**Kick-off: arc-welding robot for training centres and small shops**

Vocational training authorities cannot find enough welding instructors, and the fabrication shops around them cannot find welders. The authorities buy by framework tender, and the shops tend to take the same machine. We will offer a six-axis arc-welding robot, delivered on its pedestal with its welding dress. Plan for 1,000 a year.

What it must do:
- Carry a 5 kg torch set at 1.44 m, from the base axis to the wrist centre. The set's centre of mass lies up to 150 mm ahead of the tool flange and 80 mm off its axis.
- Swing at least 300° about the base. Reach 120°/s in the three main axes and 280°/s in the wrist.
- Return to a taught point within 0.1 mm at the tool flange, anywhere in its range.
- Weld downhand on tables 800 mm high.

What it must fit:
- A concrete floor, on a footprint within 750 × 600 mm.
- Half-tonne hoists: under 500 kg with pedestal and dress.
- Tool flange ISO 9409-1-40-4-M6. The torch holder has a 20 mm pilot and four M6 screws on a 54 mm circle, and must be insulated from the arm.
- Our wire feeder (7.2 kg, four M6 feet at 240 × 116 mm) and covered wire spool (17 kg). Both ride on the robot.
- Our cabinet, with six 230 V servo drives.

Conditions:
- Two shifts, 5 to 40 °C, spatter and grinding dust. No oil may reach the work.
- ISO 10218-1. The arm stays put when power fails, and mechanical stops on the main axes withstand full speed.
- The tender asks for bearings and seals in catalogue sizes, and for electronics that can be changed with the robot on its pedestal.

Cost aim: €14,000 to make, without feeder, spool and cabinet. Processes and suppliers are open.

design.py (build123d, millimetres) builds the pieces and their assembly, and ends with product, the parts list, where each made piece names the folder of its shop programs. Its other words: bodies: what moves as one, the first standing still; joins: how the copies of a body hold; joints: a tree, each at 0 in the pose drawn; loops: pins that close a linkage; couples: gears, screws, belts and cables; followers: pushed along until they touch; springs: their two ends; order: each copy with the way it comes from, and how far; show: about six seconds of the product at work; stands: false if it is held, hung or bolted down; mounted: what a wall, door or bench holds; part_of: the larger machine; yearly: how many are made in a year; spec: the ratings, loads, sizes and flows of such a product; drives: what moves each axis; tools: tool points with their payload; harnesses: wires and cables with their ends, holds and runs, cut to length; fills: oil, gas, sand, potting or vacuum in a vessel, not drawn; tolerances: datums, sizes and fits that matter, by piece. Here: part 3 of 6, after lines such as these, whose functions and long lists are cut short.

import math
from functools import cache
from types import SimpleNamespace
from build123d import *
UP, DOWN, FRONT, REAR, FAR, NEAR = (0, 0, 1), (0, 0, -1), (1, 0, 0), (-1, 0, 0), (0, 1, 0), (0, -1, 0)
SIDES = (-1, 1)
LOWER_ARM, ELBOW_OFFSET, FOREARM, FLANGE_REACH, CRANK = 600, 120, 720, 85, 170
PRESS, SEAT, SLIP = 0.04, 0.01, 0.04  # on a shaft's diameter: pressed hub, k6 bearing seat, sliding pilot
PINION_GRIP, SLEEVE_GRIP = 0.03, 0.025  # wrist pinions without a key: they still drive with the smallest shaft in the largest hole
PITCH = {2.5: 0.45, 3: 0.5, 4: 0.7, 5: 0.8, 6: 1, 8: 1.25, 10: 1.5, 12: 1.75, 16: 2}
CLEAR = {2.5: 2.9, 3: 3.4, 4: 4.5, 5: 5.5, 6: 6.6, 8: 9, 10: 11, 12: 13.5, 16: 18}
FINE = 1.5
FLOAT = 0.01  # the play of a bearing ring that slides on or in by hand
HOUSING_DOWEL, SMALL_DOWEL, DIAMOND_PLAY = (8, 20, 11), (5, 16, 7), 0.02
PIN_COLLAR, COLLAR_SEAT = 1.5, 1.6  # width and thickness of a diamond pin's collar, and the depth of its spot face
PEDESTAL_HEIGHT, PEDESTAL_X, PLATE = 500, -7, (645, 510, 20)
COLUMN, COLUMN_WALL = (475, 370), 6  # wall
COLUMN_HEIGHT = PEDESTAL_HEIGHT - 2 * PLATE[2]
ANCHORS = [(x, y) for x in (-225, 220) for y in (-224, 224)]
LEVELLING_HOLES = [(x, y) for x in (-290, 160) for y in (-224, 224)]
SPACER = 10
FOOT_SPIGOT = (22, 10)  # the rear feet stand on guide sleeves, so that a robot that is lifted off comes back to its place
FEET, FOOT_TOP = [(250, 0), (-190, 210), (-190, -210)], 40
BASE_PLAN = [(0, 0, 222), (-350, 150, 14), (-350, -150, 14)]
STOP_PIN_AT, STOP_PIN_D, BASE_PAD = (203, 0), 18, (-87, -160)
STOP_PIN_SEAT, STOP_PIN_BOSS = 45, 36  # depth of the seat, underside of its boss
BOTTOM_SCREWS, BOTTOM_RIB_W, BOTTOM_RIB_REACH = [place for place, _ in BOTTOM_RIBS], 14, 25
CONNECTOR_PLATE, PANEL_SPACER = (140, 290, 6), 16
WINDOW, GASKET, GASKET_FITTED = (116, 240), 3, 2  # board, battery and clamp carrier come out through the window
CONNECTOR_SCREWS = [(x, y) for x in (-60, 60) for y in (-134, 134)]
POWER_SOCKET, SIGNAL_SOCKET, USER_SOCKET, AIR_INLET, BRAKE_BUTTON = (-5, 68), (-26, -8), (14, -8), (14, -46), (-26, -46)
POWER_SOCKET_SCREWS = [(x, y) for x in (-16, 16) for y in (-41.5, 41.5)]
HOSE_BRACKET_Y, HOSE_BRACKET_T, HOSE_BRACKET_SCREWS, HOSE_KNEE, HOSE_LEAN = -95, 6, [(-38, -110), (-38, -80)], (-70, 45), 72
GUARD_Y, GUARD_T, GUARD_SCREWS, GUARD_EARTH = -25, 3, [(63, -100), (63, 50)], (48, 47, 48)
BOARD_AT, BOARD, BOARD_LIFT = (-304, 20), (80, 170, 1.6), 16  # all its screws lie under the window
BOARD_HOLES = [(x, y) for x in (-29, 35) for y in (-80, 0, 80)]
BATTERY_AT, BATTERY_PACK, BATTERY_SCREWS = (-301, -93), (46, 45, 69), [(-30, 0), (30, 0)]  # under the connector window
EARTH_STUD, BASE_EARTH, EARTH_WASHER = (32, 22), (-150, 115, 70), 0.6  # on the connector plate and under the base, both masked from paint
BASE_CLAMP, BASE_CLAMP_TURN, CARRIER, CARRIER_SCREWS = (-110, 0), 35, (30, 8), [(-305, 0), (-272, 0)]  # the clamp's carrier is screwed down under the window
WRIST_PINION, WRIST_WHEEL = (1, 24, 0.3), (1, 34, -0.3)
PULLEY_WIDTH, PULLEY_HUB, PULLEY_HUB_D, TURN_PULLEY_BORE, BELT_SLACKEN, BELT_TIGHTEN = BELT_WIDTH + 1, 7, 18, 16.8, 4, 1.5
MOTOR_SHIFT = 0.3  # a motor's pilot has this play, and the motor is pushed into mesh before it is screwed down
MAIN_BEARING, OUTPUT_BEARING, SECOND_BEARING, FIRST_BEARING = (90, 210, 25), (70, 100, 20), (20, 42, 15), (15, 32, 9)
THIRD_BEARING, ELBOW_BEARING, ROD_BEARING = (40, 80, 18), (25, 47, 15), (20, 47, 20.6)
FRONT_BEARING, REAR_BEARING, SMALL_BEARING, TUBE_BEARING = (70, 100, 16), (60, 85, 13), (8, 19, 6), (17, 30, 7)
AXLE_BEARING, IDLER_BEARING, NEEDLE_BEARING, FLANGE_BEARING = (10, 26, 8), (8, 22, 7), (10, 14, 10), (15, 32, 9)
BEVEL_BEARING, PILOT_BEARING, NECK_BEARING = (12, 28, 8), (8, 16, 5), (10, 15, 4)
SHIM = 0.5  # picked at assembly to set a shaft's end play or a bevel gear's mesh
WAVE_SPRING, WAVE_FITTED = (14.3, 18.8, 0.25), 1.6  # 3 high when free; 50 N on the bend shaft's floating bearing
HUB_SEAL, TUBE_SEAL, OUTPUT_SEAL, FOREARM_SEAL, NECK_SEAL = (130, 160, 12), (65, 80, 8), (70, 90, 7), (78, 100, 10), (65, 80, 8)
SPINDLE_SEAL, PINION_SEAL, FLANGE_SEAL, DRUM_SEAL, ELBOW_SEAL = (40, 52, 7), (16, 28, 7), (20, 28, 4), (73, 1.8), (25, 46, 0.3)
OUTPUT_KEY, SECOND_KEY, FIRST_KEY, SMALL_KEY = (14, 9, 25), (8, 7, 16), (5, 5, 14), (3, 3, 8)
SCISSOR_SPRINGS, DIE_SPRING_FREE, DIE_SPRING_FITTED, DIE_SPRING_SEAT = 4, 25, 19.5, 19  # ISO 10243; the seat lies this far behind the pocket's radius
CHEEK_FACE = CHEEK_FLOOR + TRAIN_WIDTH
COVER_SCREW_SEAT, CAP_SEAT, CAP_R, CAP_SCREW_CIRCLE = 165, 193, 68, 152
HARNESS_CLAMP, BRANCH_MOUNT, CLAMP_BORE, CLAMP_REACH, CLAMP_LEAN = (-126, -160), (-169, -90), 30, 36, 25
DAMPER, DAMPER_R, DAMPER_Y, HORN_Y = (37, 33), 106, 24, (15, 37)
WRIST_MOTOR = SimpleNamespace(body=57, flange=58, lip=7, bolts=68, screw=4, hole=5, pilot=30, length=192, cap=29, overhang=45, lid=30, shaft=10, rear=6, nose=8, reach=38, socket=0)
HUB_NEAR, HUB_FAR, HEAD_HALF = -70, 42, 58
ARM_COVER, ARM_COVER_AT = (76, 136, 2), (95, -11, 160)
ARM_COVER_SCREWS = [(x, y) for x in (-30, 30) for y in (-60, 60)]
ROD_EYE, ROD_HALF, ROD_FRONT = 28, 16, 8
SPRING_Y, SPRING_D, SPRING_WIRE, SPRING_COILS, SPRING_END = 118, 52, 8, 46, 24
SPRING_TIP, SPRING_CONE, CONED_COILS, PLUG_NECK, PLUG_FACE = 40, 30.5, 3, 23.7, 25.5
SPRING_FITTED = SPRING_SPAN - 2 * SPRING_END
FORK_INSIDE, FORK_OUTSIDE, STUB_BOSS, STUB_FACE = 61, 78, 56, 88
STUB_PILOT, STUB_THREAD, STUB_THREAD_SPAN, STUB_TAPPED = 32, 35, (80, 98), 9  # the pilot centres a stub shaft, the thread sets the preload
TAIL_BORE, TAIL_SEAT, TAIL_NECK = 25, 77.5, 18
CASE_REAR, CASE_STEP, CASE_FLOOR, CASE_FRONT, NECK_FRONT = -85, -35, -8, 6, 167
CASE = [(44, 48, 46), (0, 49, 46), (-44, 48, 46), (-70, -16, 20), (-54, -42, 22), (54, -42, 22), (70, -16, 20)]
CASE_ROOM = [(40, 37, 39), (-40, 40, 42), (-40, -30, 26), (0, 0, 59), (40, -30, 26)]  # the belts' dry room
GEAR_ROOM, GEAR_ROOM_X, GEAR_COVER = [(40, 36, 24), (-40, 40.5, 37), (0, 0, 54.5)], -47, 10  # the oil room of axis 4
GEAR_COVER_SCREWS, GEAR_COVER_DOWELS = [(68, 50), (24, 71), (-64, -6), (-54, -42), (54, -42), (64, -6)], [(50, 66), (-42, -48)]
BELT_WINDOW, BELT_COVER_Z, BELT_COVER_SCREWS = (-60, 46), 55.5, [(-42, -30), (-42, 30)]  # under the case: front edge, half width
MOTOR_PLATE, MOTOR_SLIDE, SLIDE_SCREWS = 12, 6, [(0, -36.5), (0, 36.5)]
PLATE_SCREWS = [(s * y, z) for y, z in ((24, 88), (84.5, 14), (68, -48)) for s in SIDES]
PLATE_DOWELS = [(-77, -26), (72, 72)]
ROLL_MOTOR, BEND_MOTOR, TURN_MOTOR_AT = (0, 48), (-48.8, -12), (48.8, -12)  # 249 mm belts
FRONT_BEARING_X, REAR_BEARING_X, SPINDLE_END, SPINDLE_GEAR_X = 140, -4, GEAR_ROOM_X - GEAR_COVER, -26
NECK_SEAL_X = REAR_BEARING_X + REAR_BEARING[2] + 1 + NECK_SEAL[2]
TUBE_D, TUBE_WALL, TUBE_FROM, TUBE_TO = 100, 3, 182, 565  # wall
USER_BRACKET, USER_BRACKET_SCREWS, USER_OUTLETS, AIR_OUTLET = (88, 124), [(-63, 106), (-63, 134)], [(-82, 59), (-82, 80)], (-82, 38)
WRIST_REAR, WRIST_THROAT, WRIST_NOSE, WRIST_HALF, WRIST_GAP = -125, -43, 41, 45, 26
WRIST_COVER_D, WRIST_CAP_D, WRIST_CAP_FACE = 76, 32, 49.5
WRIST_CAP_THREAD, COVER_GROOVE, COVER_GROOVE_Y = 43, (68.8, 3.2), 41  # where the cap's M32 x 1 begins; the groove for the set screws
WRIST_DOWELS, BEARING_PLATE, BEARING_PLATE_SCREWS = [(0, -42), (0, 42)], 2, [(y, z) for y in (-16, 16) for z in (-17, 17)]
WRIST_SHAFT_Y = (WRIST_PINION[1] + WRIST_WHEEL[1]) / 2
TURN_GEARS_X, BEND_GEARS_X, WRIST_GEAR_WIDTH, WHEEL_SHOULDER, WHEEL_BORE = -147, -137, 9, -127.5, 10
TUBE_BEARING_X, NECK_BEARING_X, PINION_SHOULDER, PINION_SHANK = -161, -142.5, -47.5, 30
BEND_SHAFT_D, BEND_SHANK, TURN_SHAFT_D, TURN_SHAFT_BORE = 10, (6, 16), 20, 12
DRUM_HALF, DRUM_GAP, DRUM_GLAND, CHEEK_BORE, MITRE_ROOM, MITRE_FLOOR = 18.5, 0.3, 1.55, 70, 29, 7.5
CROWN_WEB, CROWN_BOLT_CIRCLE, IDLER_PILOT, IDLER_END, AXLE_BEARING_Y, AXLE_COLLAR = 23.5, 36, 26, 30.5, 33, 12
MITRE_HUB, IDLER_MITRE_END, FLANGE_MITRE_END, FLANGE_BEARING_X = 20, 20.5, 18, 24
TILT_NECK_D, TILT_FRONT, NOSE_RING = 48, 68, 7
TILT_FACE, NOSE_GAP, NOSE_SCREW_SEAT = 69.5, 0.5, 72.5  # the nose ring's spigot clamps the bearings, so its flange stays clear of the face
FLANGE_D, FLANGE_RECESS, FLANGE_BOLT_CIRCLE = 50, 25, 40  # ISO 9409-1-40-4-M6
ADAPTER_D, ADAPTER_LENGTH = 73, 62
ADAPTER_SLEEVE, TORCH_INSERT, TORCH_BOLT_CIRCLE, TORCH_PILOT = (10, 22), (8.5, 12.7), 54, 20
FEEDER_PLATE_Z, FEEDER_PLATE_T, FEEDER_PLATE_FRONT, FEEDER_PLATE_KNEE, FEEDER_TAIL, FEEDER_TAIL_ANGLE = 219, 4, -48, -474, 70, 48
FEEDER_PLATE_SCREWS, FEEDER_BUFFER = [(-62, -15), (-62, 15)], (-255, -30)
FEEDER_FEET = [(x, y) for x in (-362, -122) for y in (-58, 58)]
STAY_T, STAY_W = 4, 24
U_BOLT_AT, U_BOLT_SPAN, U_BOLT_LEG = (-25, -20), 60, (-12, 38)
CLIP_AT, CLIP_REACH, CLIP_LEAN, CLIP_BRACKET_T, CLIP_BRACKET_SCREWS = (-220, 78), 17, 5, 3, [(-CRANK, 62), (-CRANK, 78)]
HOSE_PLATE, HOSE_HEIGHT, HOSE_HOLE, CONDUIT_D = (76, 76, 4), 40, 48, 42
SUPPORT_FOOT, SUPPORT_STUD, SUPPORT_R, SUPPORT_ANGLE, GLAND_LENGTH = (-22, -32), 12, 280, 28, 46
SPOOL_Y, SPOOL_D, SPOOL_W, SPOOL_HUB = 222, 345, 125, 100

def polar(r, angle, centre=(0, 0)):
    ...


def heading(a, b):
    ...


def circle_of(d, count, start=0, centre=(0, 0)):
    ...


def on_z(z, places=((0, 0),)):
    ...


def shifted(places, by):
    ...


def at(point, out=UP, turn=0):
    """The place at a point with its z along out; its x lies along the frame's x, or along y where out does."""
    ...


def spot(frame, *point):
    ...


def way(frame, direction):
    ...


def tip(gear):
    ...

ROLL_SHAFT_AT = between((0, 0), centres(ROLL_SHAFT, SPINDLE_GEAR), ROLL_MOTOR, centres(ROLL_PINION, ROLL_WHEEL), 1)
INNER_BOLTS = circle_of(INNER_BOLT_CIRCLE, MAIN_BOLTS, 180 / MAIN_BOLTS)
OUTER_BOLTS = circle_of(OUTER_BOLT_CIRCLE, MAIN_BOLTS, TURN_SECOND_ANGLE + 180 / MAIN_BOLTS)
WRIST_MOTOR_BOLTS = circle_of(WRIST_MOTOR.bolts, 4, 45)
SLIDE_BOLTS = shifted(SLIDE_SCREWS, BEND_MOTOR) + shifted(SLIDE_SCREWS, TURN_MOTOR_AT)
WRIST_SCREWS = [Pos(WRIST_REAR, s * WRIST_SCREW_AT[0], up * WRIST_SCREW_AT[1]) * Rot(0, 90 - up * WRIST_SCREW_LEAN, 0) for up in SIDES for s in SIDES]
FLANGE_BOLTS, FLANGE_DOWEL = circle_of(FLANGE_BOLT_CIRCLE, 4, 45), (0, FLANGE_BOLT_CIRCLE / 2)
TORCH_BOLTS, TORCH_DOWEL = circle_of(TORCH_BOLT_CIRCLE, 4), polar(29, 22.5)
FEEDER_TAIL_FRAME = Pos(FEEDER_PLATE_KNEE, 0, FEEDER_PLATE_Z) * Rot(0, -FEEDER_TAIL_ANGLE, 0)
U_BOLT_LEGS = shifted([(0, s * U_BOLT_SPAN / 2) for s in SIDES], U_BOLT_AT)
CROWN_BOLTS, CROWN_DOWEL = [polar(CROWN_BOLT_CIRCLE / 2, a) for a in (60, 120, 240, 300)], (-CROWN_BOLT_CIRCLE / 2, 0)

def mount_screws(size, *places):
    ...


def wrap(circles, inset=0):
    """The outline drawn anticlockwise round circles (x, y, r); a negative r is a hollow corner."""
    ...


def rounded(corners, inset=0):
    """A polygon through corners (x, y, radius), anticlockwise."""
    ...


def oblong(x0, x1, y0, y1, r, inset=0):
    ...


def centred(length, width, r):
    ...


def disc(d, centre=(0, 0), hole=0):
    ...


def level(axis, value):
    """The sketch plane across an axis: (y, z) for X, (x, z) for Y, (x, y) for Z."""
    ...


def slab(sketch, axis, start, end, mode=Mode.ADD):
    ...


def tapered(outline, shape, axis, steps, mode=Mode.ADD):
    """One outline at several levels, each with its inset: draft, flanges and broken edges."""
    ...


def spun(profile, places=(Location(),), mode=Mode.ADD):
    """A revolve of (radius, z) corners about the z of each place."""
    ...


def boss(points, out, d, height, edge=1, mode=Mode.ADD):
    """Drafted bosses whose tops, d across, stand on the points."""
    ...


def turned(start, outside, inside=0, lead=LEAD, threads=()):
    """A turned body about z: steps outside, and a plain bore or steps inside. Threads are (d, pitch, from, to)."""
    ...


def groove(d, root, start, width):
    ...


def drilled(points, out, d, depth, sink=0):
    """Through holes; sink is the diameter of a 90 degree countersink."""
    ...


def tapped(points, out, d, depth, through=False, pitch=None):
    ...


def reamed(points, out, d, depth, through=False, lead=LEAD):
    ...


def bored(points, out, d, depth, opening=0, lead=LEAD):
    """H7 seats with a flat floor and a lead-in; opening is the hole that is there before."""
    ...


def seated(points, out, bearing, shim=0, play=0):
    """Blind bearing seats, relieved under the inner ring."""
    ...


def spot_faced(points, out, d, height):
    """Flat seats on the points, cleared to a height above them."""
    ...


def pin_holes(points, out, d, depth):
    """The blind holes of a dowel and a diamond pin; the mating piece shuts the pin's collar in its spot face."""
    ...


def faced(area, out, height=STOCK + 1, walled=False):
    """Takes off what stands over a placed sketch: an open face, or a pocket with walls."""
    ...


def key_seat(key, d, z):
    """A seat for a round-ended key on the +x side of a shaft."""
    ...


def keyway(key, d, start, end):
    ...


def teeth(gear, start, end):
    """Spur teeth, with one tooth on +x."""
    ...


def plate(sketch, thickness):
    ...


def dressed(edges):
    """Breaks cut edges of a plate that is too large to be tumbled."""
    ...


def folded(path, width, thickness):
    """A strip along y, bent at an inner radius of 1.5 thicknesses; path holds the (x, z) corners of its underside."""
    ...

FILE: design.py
def make_turn_pinion():
    """Sits on the turn shaft, and holds the bend pinion's rear bearing."""
    with BuildPart() as part:
        turned(TUBE_BEARING_X + TUBE_BEARING[2], [(20, TURN_GEARS_X), (tip(WRIST_PINION), TURN_GEARS_X + WRIST_GEAR_WIDTH)], NECK_BEARING[1], lead=0.3)
        teeth(WRIST_PINION, TURN_GEARS_X, TURN_GEARS_X + WRIST_GEAR_WIDTH)
    return part.part


def make_bend_pinion():
    """Runs between two bearings, 18 apart; its front journal (h5) is pushed into the wrist's by hand."""
    neck, end = NECK_BEARING_X - 1, BEND_GEARS_X + WRIST_GEAR_WIDTH
    with BuildPart() as part:
        turned(neck - BEND_SHANK[1], [(BEND_SHANK[0] + PINION_GRIP, neck), (NECK_BEARING[0] + SEAT / 2, NECK_BEARING_X + NECK_BEARING[2]), (11.4, BEND_GEARS_X), (tip(WRIST_PINION), end),
                                      (10.3, WRIST_REAR), (PILOT_BEARING[0], WRIST_REAR + PILOT_BEARING[2])], lead=0.2)
        teeth(WRIST_PINION, BEND_GEARS_X, end)
    return part.part


def wrist_wheel(start):
    with BuildPart() as part:
        turned(start, [(tip(WRIST_WHEEL), start + WRIST_GEAR_WIDTH - 0.5), (18, WHEEL_SHOULDER)], WHEEL_BORE, lead=0.3)
        keyway(SMALL_KEY, WHEEL_BORE, start, WHEEL_SHOULDER)
        teeth(WRIST_WHEEL, start, start + WRIST_GEAR_WIDTH - 0.5)
    return part.part


def make_turn_wheel():
    return wrist_wheel(TURN_GEARS_X)


def make_bend_wheel():
    return wrist_wheel(BEND_GEARS_X)


def make_wrist_shaft():
    """Takes the bevel pinion's shank, behind the front bearing."""
    bore, _, width = BEVEL_BEARING
    with BuildPart() as part:
        turned(TURN_GEARS_X, [(WHEEL_BORE + PRESS / 2, WHEEL_SHOULDER), (bore + SEAT / 2, WRIST_REAR + width), (17, PINION_SHOULDER - width)], lead=0.3)
        reamed(on_z(PINION_SHOULDER - width), UP, bore - 0.03, PINION_SHANK - width + 1, lead=0.3)
        key_seat(SMALL_KEY, WHEEL_BORE, WHEEL_SHOULDER - 5)
    return part.part


def make_tilt_axle():
    """Stays in the tilt body, pressed in up to the collar that centres the bend crown. The idler's needles run on it, and a nut at each end clamps that side's inner rings."""
    half, journal = AXLE_BEARING_Y + AXLE_BEARING[2], IDLER_BEARING[0] - 0.01
    end = half + 4.5
    with BuildPart() as part:
        turned(-end, [(7.96, 2 - half), (journal, IDLER_BEARING[2] - IDLER_END), (NEEDLE_BEARING[0], DRUM_HALF), (AXLE_COLLAR, IDLER_END), (journal, half - 2), (7.96, end)], lead=0.3,
               threads=[(8, PITCH[8], -end, -half), (8, PITCH[8], half, end)])
        for start in (-half, half - 2):
            groove(8, 6.4, start, 2)
    return part.part


def make_axle_spacer():
    """Carries a bearing of axis 5, and is picked by the length of its flange: the far one sets the bend crown's mesh, the near one the bearings' preload."""
    with BuildPart() as part:
        turned(IDLER_END, [(12, AXLE_BEARING_Y), (AXLE_BEARING[0] - 0.01, AXLE_BEARING_Y + AXLE_BEARING[2] - 0.5)], IDLER_BEARING[0], lead=0.2)
    return part.part


def make_flange_spacer():
    with BuildPart() as part:
        turned(FLANGE_BEARING_X + FLANGE_BEARING[2], [(FLANGE_BEARING[1] - 0.1, TILT_FRONT - FLANGE_BEARING[2])], 27, lead=0.3)
    return part.part


def make_idler_hub():
    """A shim under its bearing sets the turn crown's mesh."""
    with BuildPart() as part:
        turned(15, [(IDLER_PILOT - SLIP, CROWN_WEB), (44, IDLER_END)], [(MITRE_HUB - PRESS, IDLER_MITRE_END), (17, IDLER_END - IDLER_BEARING[2] - SHIM), (IDLER_BEARING[1], IDLER_END)], lead=0.3)
        tapped(on_z(IDLER_END, CROWN_BOLTS), UP, 3, IDLER_END - CROWN_WEB, through=True)
    return part.part


# ---------------------------------------------------------------- pins, caps and the forearm

def make_foot_spacer():
    with BuildPart() as part:
        turned(0, [(44, SPACER)], 17)
    return part.part


def make_foot_sleeve():
    """A spacer whose lower spigot is pressed into the pedestal, and whose upper one guides a foot."""
    d, height = FOOT_SPIGOT
    with BuildPart() as part:
        turned(-16, [(d + PRESS, 0), (44, SPACER), (d - SLIP, SPACER + height)], 17, lead=1)
    return part.part


def make_stop_pin():
    """Bends in a crash at full speed, before the lug or its own seat is harmed, and is then renewed."""
    with BuildPart() as part:
        turned(-STOP_PIN_SEAT, [(STOP_PIN_D + 0.03, 0), (STOP_PIN_D, 70)], lead=1)
    return part.part


def make_crank_pin():
    half = ROD_BEARING[2] / 2
    with BuildPart() as part:
        turned(-half - 3, [(ROD_BEARING[0] + SEAT, half), (26, ROD_HALF + 2), (22 + PRESS, 66)])
        groove(21, 19, -half - 1.3, 1.3)  # DIN 471
    return part.part


def make_tail_pin():
    """Tight in the far cheek, the bearing and the sleeve. It ends short of the sleeve's face, so the near screw draws pin, inner ring and sleeve up solid."""
    half, start = ROD_BEARING[2] / 2, 2 - FORK_OUTSIDE
    with BuildPart() as part:
        turned(start, [(TAIL_NECK + SEAT, 0.5 - half), (ROD_BEARING[0] + SEAT, half), (TAIL_BORE - 0.5, FORK_INSIDE), (TAIL_BORE + 0.03, FORK_OUTSIDE)])
        for z, out in ((start, DOWN), (FORK_OUTSIDE, UP)):
            tapped(on_z(z), out, 10, 17)
    return part.part


def make_tail_sleeve():
    """Pressed in through the near cheek until it meets the bearing; it touches no cast face."""
    end = -ROD_BEARING[2] / 2
    with BuildPart() as part:
        turned(-FORK_OUTSIDE, [(TAIL_BORE + 0.03, -FORK_INSIDE), (TAIL_BORE - 0.2, end)], [(TAIL_NECK, 20 - FORK_OUTSIDE), (TAIL_NECK + 0.5, end)])
    return part.part


def make_rod_cap():
    with BuildPart() as part:
        turned(-ROD_HALF, [(ROD_BEARING[1] + 1.5 * PRESS, -ROD_BEARING[2] / 2)], [(0, 2 - ROD_HALF), (40, -ROD_BEARING[2] / 2)])
    return part.part


def make_rod_ring():
    with BuildPart() as part:
        turned(-ROD_HALF, [(ROD_BEARING[1] + 1.5 * PRESS, -ROD_BEARING[2] / 2)], 38)
    return part.part


def make_stub_shaft():
    end, (start, stop) = SPRING_Y - 5, STUB_THREAD_SPAN
    with BuildPart() as part:
        turned(HEAD_HALF - ELBOW_BEARING[2], [(ELBOW_BEARING[0] - 0.01, HEAD_HALF + ELBOW_SEAL[2]), (31, FORK_INSIDE - 1), (STUB_PILOT - 0.01, start), (STUB_THREAD, stop), (22, end - 2), (16, end)],
               threads=[(STUB_THREAD, FINE, start, stop)])
        tapped(on_z(end), UP, 12, 18)
        for s in SIDES:
            faced(level("X", s * 9.5) * oblong(-14, 14, stop + 1, end - 3, 0), (s, 0, 0), 2, walled=True)  # spanner flats
    return part.part


def spring_pin_steps():
    return [(12 - SLIP, SPRING_Y + 5), (15, SPRING_Y + 9), (20 + PRESS, CHEEK_FACE)]


def make_spring_pin():
    with BuildPart() as part:
        turned(SPRING_Y - 9, [*spring_pin_steps(), (24, CHEEK_FACE + 3)])
        tapped(on_z(CHEEK_FACE + 3), UP, 8, 12)  # for a puller
        groove(13, 11.5, SPRING_Y - 6.1, 1.1)  # DIN 471
    return part.part


def make_spool_arbor():
    """The far spring pin, drawn out to carry the wire spool"""
    with BuildPart() as part:
        turned(SPRING_Y - 9, [*spring_pin_steps(), (29, SPOOL_Y), (23.9, SPOOL_Y + SPOOL_HUB)])
        tapped(on_z(SPOOL_Y + SPOOL_HUB), UP, 12, 27)
        groove(13, 11.5, SPRING_Y - 6.1, 1.1)  # DIN 471
    return part.part


def coil(first, last, pitch, tip_d=SPRING_D):
    """The spring's wire from one turn to another; the end coils close in to the tip's diameter."""
    def point(turn):
        share = min(turn, SPRING_COILS - turn, CONED_COILS) / CONED_COILS
        return *polar((tip_d + share * (SPRING_D - tip_d) - SPRING_WIRE) / 2, 360 * turn), SPRING_FITTED / 2 + (turn - SPRING_COILS / 2) * pitch

    knots, lengths = 24 * SPRING_COILS, 2 * SPRING_COILS
    with BuildPart() as part:
        with BuildLine(mode=Mode.PRIVATE):
            path = Spline([point(first + (last - first) * k / knots) for k in range(knots + 1)])
        with BuildSketch(Plane(path @ 0, z_dir=path % 0)):
            Circle(SPRING_WIRE / 2)
        sweep(path=Wire([path.trim(k / lengths, (k + 1) / lengths) for k in range(lengths)]), is_frenet=True)
    return part.part


def make_spring():
    """Wound close, coned down over the plugs, and stretched between its pivots."""
    return coil(0, SPRING_COILS, (SPRING_FITTED - SPRING_WIRE) / SPRING_COILS, SPRING_TIP)


def make_spring_plug():
    land = SPRING_D - 2 * SPRING_WIRE + PRESS
    with BuildPart() as part:
        turned(PLUG_FACE, [(PLUG_NECK, SPRING_END + SPRING_WIRE / 2), (PLUG_NECK, land, SPRING_END + SPRING_CONE), (land, SPRING_END + SPRING_CONE + 18)])
        tapped(on_z(PLUG_FACE), DOWN, 12, 30)
    return part.part


def make_spindle():
    bore = TUBE_D - 2 * TUBE_WALL
    with BuildPart() as part:
        outside = [(SPINDLE_SEAL[0], SPINDLE_GEAR_X - 11.5), (55, SPINDLE_GEAR_X + 1), (56 + PRESS, REAR_BEARING_X), (REAR_BEARING[0] + SEAT, REAR_BEARING_X + REAR_BEARING[2]),
                   (NECK_SEAL[0], NECK_SEAL_X + 6), (66, FRONT_BEARING_X), (FRONT_BEARING[0] + SEAT, FRONT_BEARING_X + FRONT_BEARING[2]), (FOREARM_SEAL[0], NECK_FRONT + 1), (TUBE_D, TUBE_FROM), (bore - 0.3, TUBE_FROM + 10)]
        turned(SPINDLE_END, outside, [(TUBE_BEARING[1], SPINDLE_END + TUBE_BEARING[2]), (25, 70), (25, 50, 70), (50, TUBE_FROM + 10)], threads=[(55, 2, SPINDLE_GEAR_X - 11.5, SPINDLE_GEAR_X - 2)])
        groove(55, 52, SPINDLE_GEAR_X - 2, 3)
        key_seat(SECOND_KEY, 56, SPINDLE_GEAR_X + 11.5)
    return part.part


def make_forearm_tube():
    with BuildPart() as part:
        slab(disc(TUBE_D, hole=TUBE_D - 2 * TUBE_WALL), "Z", TUBE_FROM, TUBE_TO)
    return part.part


def make_forearm_flange():
    """Face, gear pocket, bearing seat and holes are cut after welding, true to the spindle's seats."""
    face, floor, seat = FOREARM + WRIST_REAR, FOREARM + TURN_GEARS_X - 2, FOREARM + TUBE_BEARING_X
    wheel = tip(WRIST_WHEEL) / 2 + 0.6
    with BuildPart() as part:
        turned(seat - 3, [(40, seat), (TUBE_D - 2 * TUBE_WALL - 0.3, TUBE_TO), (TUBE_D, face + 2)], 25)
        faced(level("Z", face) * disc(TUBE_D + 2), UP)
        faced(level("Z", floor) * wrap([(WRIST_SHAFT_Y, 0, wheel), (0, 6, 24), (-WRIST_SHAFT_Y, 0, wheel), (0, -6, 24)]), UP, face - floor, walled=True)
        bored(on_z(floor), UP, TUBE_BEARING[1], floor - seat)
        pin_holes(on_z(face, WRIST_DOWELS), UP, 5, 8)
        for place in WRIST_SCREWS:
            hole = at((-FOREARM, 0, 0), FRONT).inverse() * place
            tapped([spot(hole, 0, 0, 1)], way(hole, UP), 5, 12.5)
    return part.part


def make_wrist_cover():
    """Slides into a cheek with a bearing of axis 5. The axle's nut draws it onto its flange, two set screws lock it, and the cap's thread takes a puller."""
    end, root, width = WRIST_CAP_FACE - 0.5, *COVER_GROOVE
    with BuildPart() as part:
        turned(IDLER_END + 1, [(38, 37), (CHEEK_BORE - SLIP / 2, WRIST_HALF), (WRIST_COVER_D, end - 2), (WRIST_COVER_D, WRIST_COVER_D - 6, end)],
               [(22, AXLE_BEARING_Y), (AXLE_BEARING[1], AXLE_BEARING_Y + AXLE_BEARING[2] - 0.5), (WRIST_CAP_D - 1, WRIST_CAP_THREAD - 0.5), (WRIST_CAP_D, end)],
               threads=[(WRIST_CAP_D, 1, WRIST_CAP_THREAD - 0.5, end)])
        groove(CHEEK_BORE, root, COVER_GROOVE_Y - width / 2, width)
    return part.part


def make_wrist_cap():
    """Screws into the cover and clamps the bearing's outer ring."""
    with BuildPart() as part:
        turned(AXLE_BEARING_Y + AXLE_BEARING[2], [(WRIST_CAP_D - 2, WRIST_CAP_THREAD), (WRIST_CAP_D, WRIST_CAP_FACE)], [(22, WRIST_CAP_FACE - 3.5), (0, WRIST_CAP_FACE)], lead=0.3,
               threads=[(WRIST_CAP_D, 1, WRIST_CAP_THREAD, WRIST_CAP_FACE)])
        tapped(on_z(WRIST_CAP_FACE), UP, 6, 3.5, through=True)  # grease port
        spot_faced(on_z(WRIST_CAP_FACE - 2.5, circle_of(25, 2)), UP, 2.5, 2.5)  # for a pin spanner
    return part.part


def make_nose_ring():
    """Its spigot clamps the outer rings of axis 6 and their spacer against the floor of the bore."""
    end = TILT_FRONT + NOSE_RING
    with BuildPart() as part:
        turned(TILT_FRONT, [(FLANGE_BEARING[1] - SLIP, TILT_FACE + NOSE_GAP), (TILT_NECK_D, end)], [(24, end - FLANGE_SEAL[2]), (FLANGE_SEAL[1], end)], lead=0.3)
        spot_faced(on_z(NOSE_SCREW_SEAT, FLANGE_BOLTS), UP, 5, end - NOSE_SCREW_SEAT)
        drilled(on_z(NOSE_SCREW_SEAT, FLANGE_BOLTS), UP, CLEAR[2.5], NOSE_SCREW_SEAT - TILT_FACE)
    return part.part


def make_tool_flange():
    shoulder, bore = FLANGE_MITRE_END + SHIM, FLANGE_BEARING[0]
    with BuildPart() as part:
        outside = [(10 + PRESS, shoulder), (bore - 0.1, FLANGE_BEARING_X + 1), (bore + SEAT / 2, TILT_FRONT), (FLANGE_SEAL[0], TILT_FRONT + NOSE_RING + 1), (FLANGE_D - 0.02, FLANGE_REACH)]
        turned(9.5, outside, [(0, FLANGE_REACH - 4), (FLANGE_RECESS, FLANGE_REACH)], threads=[(bore, 1, shoulder, FLANGE_BEARING_X + 0.5)])
        tapped(on_z(FLANGE_REACH, FLANGE_BOLTS), UP, 6, 9, through=True)
        reamed(on_z(FLANGE_REACH, [FLANGE_DOWEL]), UP, 6, 9, through=True, lead=0.3)
    return part.part


def make_adapter():
    """Insulates the torch holder from the flange. The holder has a pilot, a dowel hole and four inserts of its own, 20 clear of the flange's screws"""
    end, (sleeve, grip), (insert, depth) = FLANGE_REACH + ADAPTER_LENGTH, ADAPTER_SLEEVE, TORCH_INSERT
    with BuildPart() as part:
        turned(FLANGE_REACH - 4, [(ADAPTER_D, end)], [(FLANGE_D + 0.1, FLANGE_REACH), (12, end - 4), (TORCH_PILOT, end)], lead=1.5)
        spot_faced(on_z(FLANGE_REACH + grip, FLANGE_BOLTS), UP, 13.5, ADAPTER_LENGTH - grip)
        reamed(on_z(FLANGE_REACH + grip, FLANGE_BOLTS), UP, sleeve, grip, through=True, lead=0.3)
        spot_faced(on_z(end - depth - 2, TORCH_BOLTS), UP, insert, depth + 2)
        reamed(on_z(end, [TORCH_DOWEL]), UP, 6, 10)
        reamed(on_z(FLANGE_REACH, [FLANGE_DOWEL]), DOWN, 5.97, 12, lead=0)
    return part.part


def make_adapter_sleeve():
    """Takes a screw's force through the acetal to the flange"""
    with BuildPart() as part:
        turned(0, [(ADAPTER_SLEEVE[0] + 1.5 * PRESS, ADAPTER_SLEEVE[1])], CLEAR[6], lead=0.3)
    return part.part


# ---------------------------------------------------------------- plates and sheet

def make_foot_plate():
    with BuildPart() as part:
        plate(centred(*PLATE[:2], 12), PLATE[2])
        dressed(part.edges().filter_by(Plane.XY))
        drilled(on_z(PLATE[2], ANCHORS), UP, CLEAR[10], PLATE[2], sink=22.4)
        tapped(on_z(PLATE[2], LEVELLING_HOLES), UP, 12, PLATE[2], through=True)
    return part.part


def make_top_plate():
    with BuildPart() as part:
        plate(centred(*PLATE[:2], 12), PLATE[2])
        dressed(part.edges().filter_by(Plane.XY))
        feet = on_z(PLATE[2], shifted(FEET, (-PEDESTAL_X, 0)))
        drilled(feet[:1], UP, CLEAR[16], PLATE[2])
        reamed(feet[1:], UP, FOOT_SPIGOT[0], PLATE[2], through=True)
        drilled(on_z(PLATE[2]), UP, 240, PLATE[2])  # vents the column
    return part.part


def make_column_side():
    with BuildPart() as part:
        plate(centred(COLUMN[0], COLUMN_HEIGHT, 0), COLUMN_WALL)
        dressed(part.edges().filter_by(Axis.Y).group_by(Axis.Z)[-1])  # the column's corners; the other edges lie in welds
    return part.part


def make_column_end():
    with BuildPart() as part:
        plate(centred(COLUMN[1] - 2 * COLUMN_WALL, COLUMN_HEIGHT, 0), COLUMN_WALL)
    return part.part


def make_bottom_cover():
    with BuildPart() as part:
        plate(wrap(BASE_PLAN, 8), 2)
        drilled(on_z(2, BOTTOM_SCREWS), UP, CLEAR[5], 2)
        drilled(on_z(2, shifted(BOARD_HOLES, BOARD_AT) + shifted(BATTERY_SCREWS, BATTERY_AT)), UP, 4.2, 2)  # for self-clinching standoffs
        drilled(on_z(2, CARRIER_SCREWS), UP, 6.4, 2)  # for self-clinching nuts
        drilled(on_z(2, [BASE_CLAMP]), UP, 10, 2)  # clears the tip of the clamp's stud
    return part.part


def make_clamp_carrier():
    """Holds the harness's clamp under the middle of the base, and is drawn back to the window with it"""
    width, t = CARRIER
    with BuildPart() as part:
        plate(oblong(CARRIER_SCREWS[0][0] - 12, BASE_CLAMP[0] + 12, -width / 2, width / 2, 6), t)
        drilled(on_z(t, CARRIER_SCREWS), UP, CLEAR[5], t)
        tapped(on_z(t, [BASE_CLAMP]), UP, 8, t, through=True)
    return part.part


def make_panel_gasket():
    """Closed-cell foam, squeezed by a third"""
    with BuildPart() as part:
        plate(centred(CONNECTOR_PLATE[0], CONNECTOR_PLATE[1], 8) - centred(*WINDOW, 12), GASKET)
        drilled(on_z(GASKET, CONNECTOR_SCREWS), UP, CLEAR[6], GASKET)
    return part.part


def make_connector_plate():
    length, width, t = CONNECTOR_PLATE
    with BuildPart() as part:
        with BuildSketch(mode=Mode.PRIVATE) as blank:
            RectangleRounded(length, width, 8)
            with Locations(POWER_SOCKET):
                RectangleRounded(35, 65, 3, mode=Mode.SUBTRACT)
        plate(blank.sketch, t)
        tapped(on_z(t, [SIGNAL_SOCKET, USER_SOCKET]), UP, 20, t, through=True, pitch=1)
        tapped(on_z(t, [AIR_INLET, BRAKE_BUTTON]), UP, 12, t, through=True, pitch=1)
        tapped(on_z(t, shifted(POWER_SOCKET_SCREWS, POWER_SOCKET)), UP, 4, t, through=True)
        tapped(on_z(t, HOSE_BRACKET_SCREWS), UP, 6, t, through=True)
        tapped(on_z(t, [*GUARD_SCREWS, EARTH_STUD]), UP, 5, t, through=True)
        drilled(on_z(t, CONNECTOR_SCREWS), UP, CLEAR[6], t)
    return part.part


def make_hose_bracket():
    with BuildPart() as part:
        folded([polar(168, HOSE_LEAN, HOSE_KNEE), HOSE_KNEE, (HOSE_KNEE[0], 0), (-24, 0)], 60, HOSE_BRACKET_T)
        drilled(on_z(HOSE_BRACKET_T, shifted(HOSE_BRACKET_SCREWS, (0, -HOSE_BRACKET_Y))), UP, CLEAR[6], HOSE_BRACKET_T)
    return part.part


def make_hose_plate():
    width, height, t = HOSE_PLATE
    with BuildPart() as part:
        plate(rounded([(-28, 0, 0), (28, 0, 0), (width / 2, 16, 8), (width / 2, height, 5), (-width / 2, height, 5), (-width / 2, 16, 8)]), t)
        drilled(on_z(t, [(0, HOSE_HEIGHT)]), UP, HOSE_HOLE + 0.5, t)
        tapped(on_z(t, shifted([SUPPORT_FOOT], (0, HOSE_HEIGHT))), UP, 8, t, through=True)
    return part.part


def make_guard():
    with BuildPart() as part:
        folded([(45, 100), (45, 0), (72, 0)], 190, GUARD_T)
        drilled(on_z(GUARD_T, shifted(GUARD_SCREWS, (0, -GUARD_Y))), UP, CLEAR[5], GUARD_T)
        tapped([GUARD_EARTH], FRONT, 5, GUARD_T, through=True)
    return part.part


def make_shaft_cap():
    with BuildPart() as part:
        with BuildSketch(mode=Mode.PRIVATE) as blank:
            Circle(CAP_R)
            with PolarLocations(CAP_SCREW_CIRCLE / 2 - 6, 3):
                SlotCenterToCenter(12, 15)
        plate(blank.sketch, 3)
        drilled(on_z(3, circle_of(CAP_SCREW_CIRCLE, 3)), UP, CLEAR[5], 3)
    return part.part


def make_arm_cover():
    with BuildPart() as part:
        plate(centred(*ARM_COVER[:2], 8), ARM_COVER[2])
        drilled(on_z(ARM_COVER[2], ARM_COVER_SCREWS), UP, CLEAR[4], ARM_COVER[2])
    return part.part


def make_motor_plate():
    with BuildPart() as part:
        plate(wrap(CASE), MOTOR_PLATE)
        bored(on_z(MOTOR_PLATE, [ROLL_MOTOR]), UP, WRIST_MOTOR.pilot + MOTOR_SHIFT, MOTOR_PLATE + 0.5)
        bored(on_z(MOTOR_PLATE, [BEND_MOTOR, TURN_MOTOR_AT]), UP, WRIST_MOTOR.pilot + 2, MOTOR_PLATE + 0.5)  # room for the motors' noses to slide
        bored(on_z(MOTOR_PLATE), UP, SMALL_BEARING[1] + FLOAT, SMALL_BEARING[2] + WAVE_FITTED)  # the outer ring slides, on the wave spring
        reamed(on_z(MOTOR_PLATE, PLATE_DOWELS), UP, 5, MOTOR_PLATE, through=True)
        drilled(on_z(MOTOR_PLATE, PLATE_SCREWS), UP, CLEAR[5], MOTOR_PLATE)
        tapped(on_z(0, shifted(WRIST_MOTOR_BOLTS, ROLL_MOTOR)), DOWN, WRIST_MOTOR.screw, MOTOR_PLATE, through=True)
        tapped(on_z(0, SLIDE_BOLTS), DOWN, 5, MOTOR_PLATE, through=True)
    return part.part

def make_motor_slide():
    """Carries motor 5 or 6, and slides along +x on its slots to tension the belt"""
    half, ear = WRIST_MOTOR.flange / 2, SLIDE_SCREWS[1][1] + 7.5
    side = [(half, half, 6), (12, half, 2), (12, ear, 4), (-10, ear, 4), (-10, half, 2), (-half, half, 6)]
    with BuildPart() as part:
        with BuildSketch(mode=Mode.PRIVATE) as blank:
            add(rounded(side + [(x, -y, r) for x, y, r in side[::-1]]))
            with Locations(*shifted(SLIDE_SCREWS, ((BELT_SLACKEN - BELT_TIGHTEN) / 2, 0))):
                SlotCenterToCenter(BELT_SLACKEN + BELT_TIGHTEN, CLEAR[5], mode=Mode.SUBTRACT)
        plate(blank.sketch, MOTOR_SLIDE)
        drilled(on_z(MOTOR_SLIDE), UP, WRIST_MOTOR.pilot + MOTOR_SHIFT, MOTOR_SLIDE)
        tapped(on_z(0, WRIST_MOTOR_BOLTS), DOWN, WRIST_MOTOR.screw, MOTOR_SLIDE, through=True)
    return part.part


def make_gear_cover():
    """Parts the oil room of axis 4 from the belts"""
    with BuildPart() as part:
        plate(wrap(CASE_ROOM, 0.7), GEAR_COVER)
        for place, (shaft, seat, width) in (((0, 0), SPINDLE_SEAL), (ROLL_MOTOR, PINION_SEAL)):
            drilled(on_z(GEAR_COVER, [place]), UP, shaft + 4, GEAR_COVER)
            bored(on_z(GEAR_COVER, [place]), UP, seat, width, shaft + 4)
        seated(on_z(GEAR_COVER, [ROLL_SHAFT_AT]), UP, SMALL_BEARING, play=FLOAT)
        reamed(on_z(GEAR_COVER, GEAR_COVER_DOWELS), UP, 5, GEAR_COVER, through=True)
        drilled(on_z(GEAR_COVER, GEAR_COVER_SCREWS), UP, CLEAR[4], GEAR_COVER)
    return part.part


def make_belt_cover():
    """Shuts the window through which the belts are led onto the motors' pulleys and their tension is tried"""
    with BuildPart() as part:
        plate(oblong(CASE_REAR - 6, CASE_STEP - 1, -BELT_WINDOW[1] - 6, BELT_WINDOW[1] + 6, 4), 2)
        drilled(on_z(2, BELT_COVER_SCREWS), UP, CLEAR[4], 2)
    return part.part


def make_bearing_plate():
    """Keeps the three bearings in the back of the wrist, and slides in under the wheels on its two slots"""
    shafts, lugs = [(s * WRIST_SHAFT_Y, 0) for s in SIDES], [(*p, 4.5) for p in BEARING_PLATE_SCREWS]
    with BuildPart() as part:
        with BuildSketch(mode=Mode.PRIVATE) as blank:
            add(wrap([(*shafts[1], 16), lugs[3], lugs[1], (*shafts[0], 16), lugs[0], lugs[2]]))
            with Locations(*shafts):
                Circle(BEVEL_BEARING[1] / 2 - 2, mode=Mode.SUBTRACT)
                Rectangle(BEVEL_BEARING[0] + 1, 25, align=(Align.CENTER, Align.MIN), mode=Mode.SUBTRACT)
        plate(blank.sketch, BEARING_PLATE)
        drilled(on_z(BEARING_PLATE), UP, PILOT_BEARING[1] - 2, BEARING_PLATE)
        drilled(on_z(BEARING_PLATE, BEARING_PLATE_SCREWS), UP, CLEAR[3], BEARING_PLATE)
    return part.part


def make_user_bracket():
    """An angle at the root of the forearm: x across the arm, z forward from the neck, y from the angle's middle."""
    with BuildPart() as part:
        folded([(-98, 40), (-98, 0), (-55, 0)], USER_BRACKET[1], 2)
        drilled(on_z(2, shifted(USER_BRACKET_SCREWS, (0, -USER_BRACKET[0]))), UP, CLEAR[5], 2)
        tapped(on_z(0, shifted([*USER_OUTLETS, AIR_OUTLET], (0, -USER_BRACKET[0]))), DOWN, 12, 2, through=True, pitch=0.75)  # the sockets' back nuts are left off
    return part.part


def make_feeder_plate():
    knee = (FEEDER_PLATE_KNEE, FEEDER_PLATE_Z)
    with BuildPart() as part:
        folded([polar(FEEDER_TAIL, 180 + FEEDER_TAIL_ANGLE, knee), knee, (FEEDER_PLATE_FRONT, FEEDER_PLATE_Z)], 2 * (FORK_OUTSIDE + STAY_T + 4), FEEDER_PLATE_T)
        ends = part.edges().filter_by(Axis.Y).sort_by(Axis.X)
        dressed([e for e in part.faces().filter_by(Axis.Y).edges() if not math.isclose(e.length, FEEDER_PLATE_T)] + [*ends[:2], *ends[-2:]])
        drilled(on_z(FEEDER_PLATE_Z + FEEDER_PLATE_T, FEEDER_FEET), UP, CLEAR[6], FEEDER_PLATE_T)
        drilled(on_z(FEEDER_PLATE_Z + FEEDER_PLATE_T, FEEDER_PLATE_SCREWS), UP, CLEAR[8], FEEDER_PLATE_T)
        tapped(on_z(FEEDER_PLATE_Z + FEEDER_PLATE_T, [FEEDER_BUFFER]), UP, 8, FEEDER_PLATE_T, through=True)
        drilled([spot(FEEDER_TAIL_FRAME, *p) for p in on_z(FEEDER_PLATE_T, U_BOLT_LEGS)], way(FEEDER_TAIL_FRAME, UP), CLEAR[6], FEEDER_PLATE_T)
    return part.part


def make_stay():
    back, front, top = -CRANK - STAY_W / 2, -CRANK + STAY_W / 2, FEEDER_PLATE_Z
    with BuildPart() as part:
        plate(rounded([(back, -13, 10), (front, -13, 10), (front, top, 0), (back, top, 0), (back, 126, 3), (-390, top, 0), (-436, top, 0), (-436, top - 5, 2), (back, 100, 3)]), STAY_T)
        drilled(on_z(STAY_T, [(-CRANK, 0)]), UP, CLEAR[10], STAY_T)
        drilled(on_z(STAY_T, CLIP_BRACKET_SCREWS), UP, CLEAR[4], STAY_T)
    return part.part


def make_clip_bracket():
    with BuildPart() as part:
        plate(wrap([(*CLIP_AT, 10), *((*p, 7) for p in CLIP_BRACKET_SCREWS)]), CLIP_BRACKET_T)
        tapped(on_z(CLIP_BRACKET_T, CLIP_BRACKET_SCREWS), UP, 4, CLIP_BRACKET_T, through=True)
        tapped(on_z(CLIP_BRACKET_T, [CLIP_AT]), UP, 5, CLIP_BRACKET_T, through=True)
    return part.part


def make_measuring_board():
    with BuildPart() as part:
        Box(*BOARD, align=(Align.CENTER, Align.CENTER, Align.MIN))
        drilled(on_z(BOARD[2], BOARD_HOLES), UP, 3.2, BOARD[2])
    return part.part


# ---------------------------------------------------------------- bought parts

def hexagon(across):
    return rounded([(*p, 0) for p in circle_of(across / math.cos(math.radians(30)), 6)])


def screw(d, length, head, key):
    top = max(z for r, z in head)
    with BuildPart() as part:
        spun([(0, -length), (d / 2 - min(0.12 * d, 0.6), -length), (d / 2, min(0.12 * d, 0.6) - length), *head, (0, top)])
        slab(hexagon(key), "Z", top - 0.4 * d, top, Mode.SUBTRACT)
    return part.part


def make_cap_screw(d, length):
    head, key = {2.5: (4.5, 2), 3: (5.5, 2.5), 4: (7, 3), 5: (8.5, 4), 6: (10, 5), 8: (13, 6), 10: (16, 8), 12: (18, 10)}[d]
    return screw(d, length, [(d / 2, 0), (head / 2, 0), (head / 2, 0.9 * d), (head / 2 - 0.08 * d, d)], key)


def make_button_screw(d, length):
    head, key = {3: (5.7, 2), 4: (7.6, 2.5), 5: (9.5, 3), 10: (17.5, 6)}[d]
    return screw(d, length, [(d / 2, 0), (head / 2, 0), (head / 2, 0.08 * d), (0.45 * head, 0.22 * d), (0.22 * head, 0.55 * d)], key)


def make_countersunk_screw(d, length):
    return screw(d, length, [(d / 2, -0.62 * d), (1.12 * d, 0)], {3: 2, 4: 2.5, 10: 6}[d])


def make_floor_anchor():
    return make_countersunk_screw(10, PLATE[2])  # the length in the concrete is left off


def make_grease_plug():
    return screw(6, 3.5, [(3, 0), (4, 0), (4, 1.5)], 3)


def make_set_screw(d, length, key):
    return screw(d, length, [(d / 2, 0)], key)


def make_foot_bolt():
    with BuildPart() as part:
        slab(hexagon(24), "Z", 0, 10)
        turned(-110, [(16, 1)], lead=0.6)
    return part.part


def make_nut(d, across, height):
    with BuildPart() as part:
        slab(hexagon(across), "Z", 0, height)
        drilled(on_z(height), UP, d, height)
    return part.part


def make_ring(bore, outside, width, lead=0):
    with BuildPart() as part:
        turned(0, [(outside, width)], bore, lead)
    return part.part


def make_dowel(d, length):
    return make_ring(0, d, length, d / 10)


def make_diamond_pin(d, length, sunk):
    """Its head bears on two lands and is relieved along x, so it takes up the error in the distance to the round dowel."""
    land, shank = 0.075 * d, sunk - COLLAR_SEAT
    with BuildPart() as part:
        turned(0, [(d + SEAT, shank), (d - DIAMOND_PLAY, length)], lead=d / 10)
        slab(disc(d + 2 * PIN_COLLAR), "Z", shank, shank + PIN_COLLAR)
        relief = rounded([(land, -d / 2, 0), (d, -d / 2, 0), (d, d / 2, 0), (land, d / 2, 0), (0.36 * d, 0, 0)])
        for turn in (0, 180):
            slab(Rot(0, 0, turn) * relief, "Z", shank + PIN_COLLAR, length, Mode.SUBTRACT)
    return part.part


def make_circlip(root, thickness):
    with BuildPart() as part:
        slab(disc(root + 4, hole=root), "Z", 0, thickness)
        slab(oblong(0, root, -2, 2, 0), "Z", 0, thickness, Mode.SUBTRACT)
    return part.part


def make_snap_ring(root, outside, thickness):
    with BuildPart() as part:
        slab(disc(outside, hole=root), "Z", 0, thickness)
        slab(oblong(-outside, 0, -2, 2, 0), "Z", 0, thickness, Mode.SUBTRACT)
    return part.part


def make_die_spring(size):
    """As it is squeezed; its coils are drawn as a tube"""
    return make_ring(size / 2, size, DIE_SPRING_FITTED)


def make_locknut(d, outside, width):
    with BuildPart() as part:
        turned(0, [(outside, width - 1), (d + (outside - d) / 2, width)], d, 0)
        with PolarLocations(outside / 2, 4):
            Box(4, 5, 2 * width, mode=Mode.SUBTRACT)
    return part.part


def race(size):
    return size[0] + 0.32 * (size[1] - size[0])


def make_inner_ring(size):
    return make_ring(size[0], race(size), size[2])


def make_outer_ring(size):
    return make_ring(race(size) + 0.1, size[1], size[2], 0.3)


def make_rod_bearing(inner):
    """Each row of balls is drawn as a bead on the inner ring"""
    with BuildPart() as part:
        add((make_inner_ring if inner else make_outer_ring)(ROD_BEARING))
        with Locations(*((0, 0, share * ROD_BEARING[2]) for share in (0.28, 0.72))):
            Torus(16.5, 3.6 if inner else 3.68, mode=Mode.ADD if inner else Mode.SUBTRACT)
    return part.part


def make_ball_bearing(size, inner):
    """The balls, which keep a floating outer ring on its inner ring, are drawn as a bead in the outer ring"""
    bore, outside, width = size
    with BuildPart() as part:
        add((make_inner_ring if inner else make_outer_ring)(size))
        with Locations((0, 0, width / 2)):
            Torus((bore + outside) / 4, round((outside - bore) / 7, 1) + 0.06 * inner, mode=Mode.SUBTRACT if inner else Mode.ADD)
    return part.part


def make_shim(size):
    return make_ring(size[1] - 10, size[1], SHIM)


def make_main_bearing(inner):
    bore, outside, width = MAIN_BEARING
    with BuildPart() as part:
        turned(0, [(147 if inner else outside, width)], bore if inner else 147.1)
        drilled(on_z(width, INNER_BOLTS if inner else OUTER_BOLTS), UP, CLEAR[8], width)
        if not inner:
            spot_faced(on_z(9, OUTER_BOLTS), DOWN, 14, 9)
    return part.part


def make_lip_seal(size):
    shaft, seat, width = size[0] / 2, size[1] / 2, size[2]
    t = min(2, (seat - shaft) / 3.5)
    with BuildPart() as part:
        spun([(shaft + t / 2, 0), (seat, 0), (seat, width), (seat - t, width), (seat - t, t), (shaft + 1.5 * t, t), (shaft + 1.25 * t, width - t / 2), (shaft, width - t), (shaft, width - 1.5 * t)])
    return part.part


def make_elbow_seal():
    bore, outside, t = ELBOW_SEAL
    shaft, rim = bore / 2, outside / 2
    with BuildPart() as part:
        spun([(shaft, 0), (15.7, 0), (17, 1), (rim - t, 1), (rim - t, 0.05), (rim, 0.05), (rim, 1 + t), (16.9, 1 + t), (15.6, t), (shaft, t)])
    return part.part


def make_o_ring(bore, cord):
    with BuildPart() as part:
        Torus((bore + cord) / 2, cord / 2)
    return part.part


def make_key(key):
    with BuildPart() as part:
        with BuildSketch(level("X", -0.6 * key[1])):
            SlotOverall(key[2], key[0], rotation=90)
        extrude(amount=key[1])
    return part.part


def make_buffer(height):
    with BuildPart() as part:
        turned(-8, [(8, 0), (25, height - 3), (25, 20, height)])
    return part.part


def make_damper():
    d, height = DAMPER
    with BuildPart() as part:
        turned(-10, [(8, 0), (30, d, 8), (d, height - 13), (d, 24, height)])
    return part.part


def make_wave_spring():
    """Three waves, drawn 0.2 into the bearing that they press on."""
    *diameters, t = WAVE_SPRING
    rise = WAVE_FITTED + 0.2 - t
    rims = [Edge.make_spline([Vector(*polar(d / 2, a), rise * math.sin(math.radians(1.5 * a)) ** 2) for a in range(0, 360, 10)], periodic=True) for d in diameters]
    with BuildPart() as part:
        add(Solid.extrude(Face.make_surface_from_curves(*rims), (0, 0, t)))
    return part.part


def make_clinch_nut():
    with BuildPart() as part:
        turned(-0.9, [(6.4, 0), (8.7, 2)], 5, 0)
    return part.part


def make_u_bolt():
    foot, crown = U_BOLT_LEG
    with BuildPart() as part:
        for leg in U_BOLT_LEGS:
            slab(disc(6, leg), "Z", foot, crown)
        revolve(level("Z", crown) * disc(6, U_BOLT_LEGS[1]), Axis((*U_BOLT_AT, crown), FRONT), 180)
    return part.part


def make_harness_clamp():
    with BuildPart() as part:
        slab(hexagon(12), "Z", 0, CLAMP_REACH - 16)
        turned(-8, [(8, 1)])
        slab(oblong(-26, 26, CLAMP_REACH - 3, CLAMP_REACH + 3, 1), "Y", -7, 7)
        slab(disc(CLAMP_BORE + 7.5, (0, CLAMP_REACH)), "Y", -8, 8)
        slab(disc(CLAMP_BORE, (0, CLAMP_REACH)), "Y", -8, 8, Mode.SUBTRACT)
    return part.part


def make_cable_clip():
    with BuildPart() as part:
        turned(-4, [(5, 0), (12, 6)])
        slab(disc(28, (0, CLIP_REACH), hole=11), "X", -10, 10)
    return part.part


def make_tie_mount(size):
    spacing, width, height, d = size
    with BuildPart() as part:
        slab(centred(spacing + 2.5 * d, width, 3), "Z", 0, 0.3 * height)
        slab(centred(0.6 * spacing, 0.9 * width, 1), "Z", 0, height)
        slab(centred(0.3 * spacing, width, 0), "Z", 0.3 * height, 0.7 * height, Mode.SUBTRACT)
        drilled(on_z(0.3 * height, mount_screws(size, (0, 0))), UP, CLEAR[d], 0.3 * height)
    return part.part


def motor_stack(m):
    """Where winding, brake and resolver lie along the motor."""
    return {"winding": (0.11 * m.length, 0.5 * m.length), "brake": (0.54 * m.length, 0.7 * m.length), "resolver": (0.74 * m.length, 0.82 * m.length)}


def motor_glands(m):
    return on_z(m.length - m.lid - 14, [(m.overhang + m.cap / 4, s * m.cap / 3) for s in SIDES])


def make_motor_case(m):
    neck, corner = m.length - m.lid, m.bolts / 2 - m.screw - 1
    cut = corner * math.sqrt(2) - m.body / 2
    body = [(*polar(math.hypot(m.body / 2, cut), 90 * k + s * heading((0, 0), (m.body / 2, cut))), 3) for k in range(4) for s in SIDES]
    cap = [*((*polar(0.7 * m.cap, a), 0.3 * m.cap) for a in (108, 156, 204, 252)), (m.overhang, 0, m.cap)]
    with BuildPart() as part:
        slab(centred(m.flange, m.flange, m.flange / 9), "Z", 0, m.lip)
        seams = [(share * m.length + dz, inset) for share in (0.2, 0.45) for dz, inset in ((0, 0), (1, 1), (2, 0))]
        tapered(rounded, body, "Z", [(m.lip, 0), *seams, (neck, 0)])
        with PolarLocations(m.body / 2, 4), Locations(*((0, s * 0.55 * cut, 0.2 * m.length + 1) for s in SIDES)):
            Box(1.6, 2.5, neck - 0.2 * m.length - 1, align=(Align.CENTER, Align.CENTER, Align.MIN), mode=Mode.SUBTRACT)  # flutes along the frame
        tapered(wrap, cap, "Z", [(neck, 3), (m.length - 9, 2), (m.length - 8, 0), (m.length - 2, 0), (m.length, 2)])
        turned(-m.nose, [(m.shaft + 14, -4), (m.pilot - SLIP, 1)])
        boss(on_z(m.length + 4), UP, 0.8 * m.cap, 5, 2)
        boss(on_z(m.length + 2, [(x, s * 0.72 * m.cap) for x in (-0.4 * m.cap, m.overhang + 0.3 * m.cap) for s in SIDES]), UP, 7, 3)
        boss(motor_glands(m), DOWN, 15, 15, 2)
        drilled(on_z(m.lip, circle_of(m.bolts, 4, 45)), UP, m.hole, m.lip)
        spun([(0, -m.nose), (m.shaft / 2 + 0.03, -m.nose), (m.shaft / 2 + 0.03, m.lip + 4), (m.body / 2 - 4, m.lip + 4), (m.body / 2 - 4, neck + 2),
              (m.rear / 2 + 0.03, neck + 2), (m.rear / 2 + 0.03, neck + 13), (0, neck + 13)], mode=Mode.SUBTRACT)
    return part.part


def make_motor_rotor(m):
    stack = motor_stack(m)
    steps = [step for name, share in (("winding", 0.5), ("brake", 0.4), ("resolver", 0.3)) for step in ((m.shaft, stack[name][0]), (share * m.body, stack[name][1]))]
    with BuildPart() as part:
        turned(-m.reach, [*steps, (m.rear, m.length - m.lid + 12)], [(m.socket, 26 - m.reach), (0, m.length - m.lid + 12)], 0.3)
    return part.part


def make_motor_part(m, name):
    start, end = motor_stack(m)[name]
    with BuildPart() as part:
        turned(start, [(m.body - 8, end)], {"winding": 0.5, "brake": 0.4, "resolver": 0.3}[name] * m.body + 1)
    return part.part
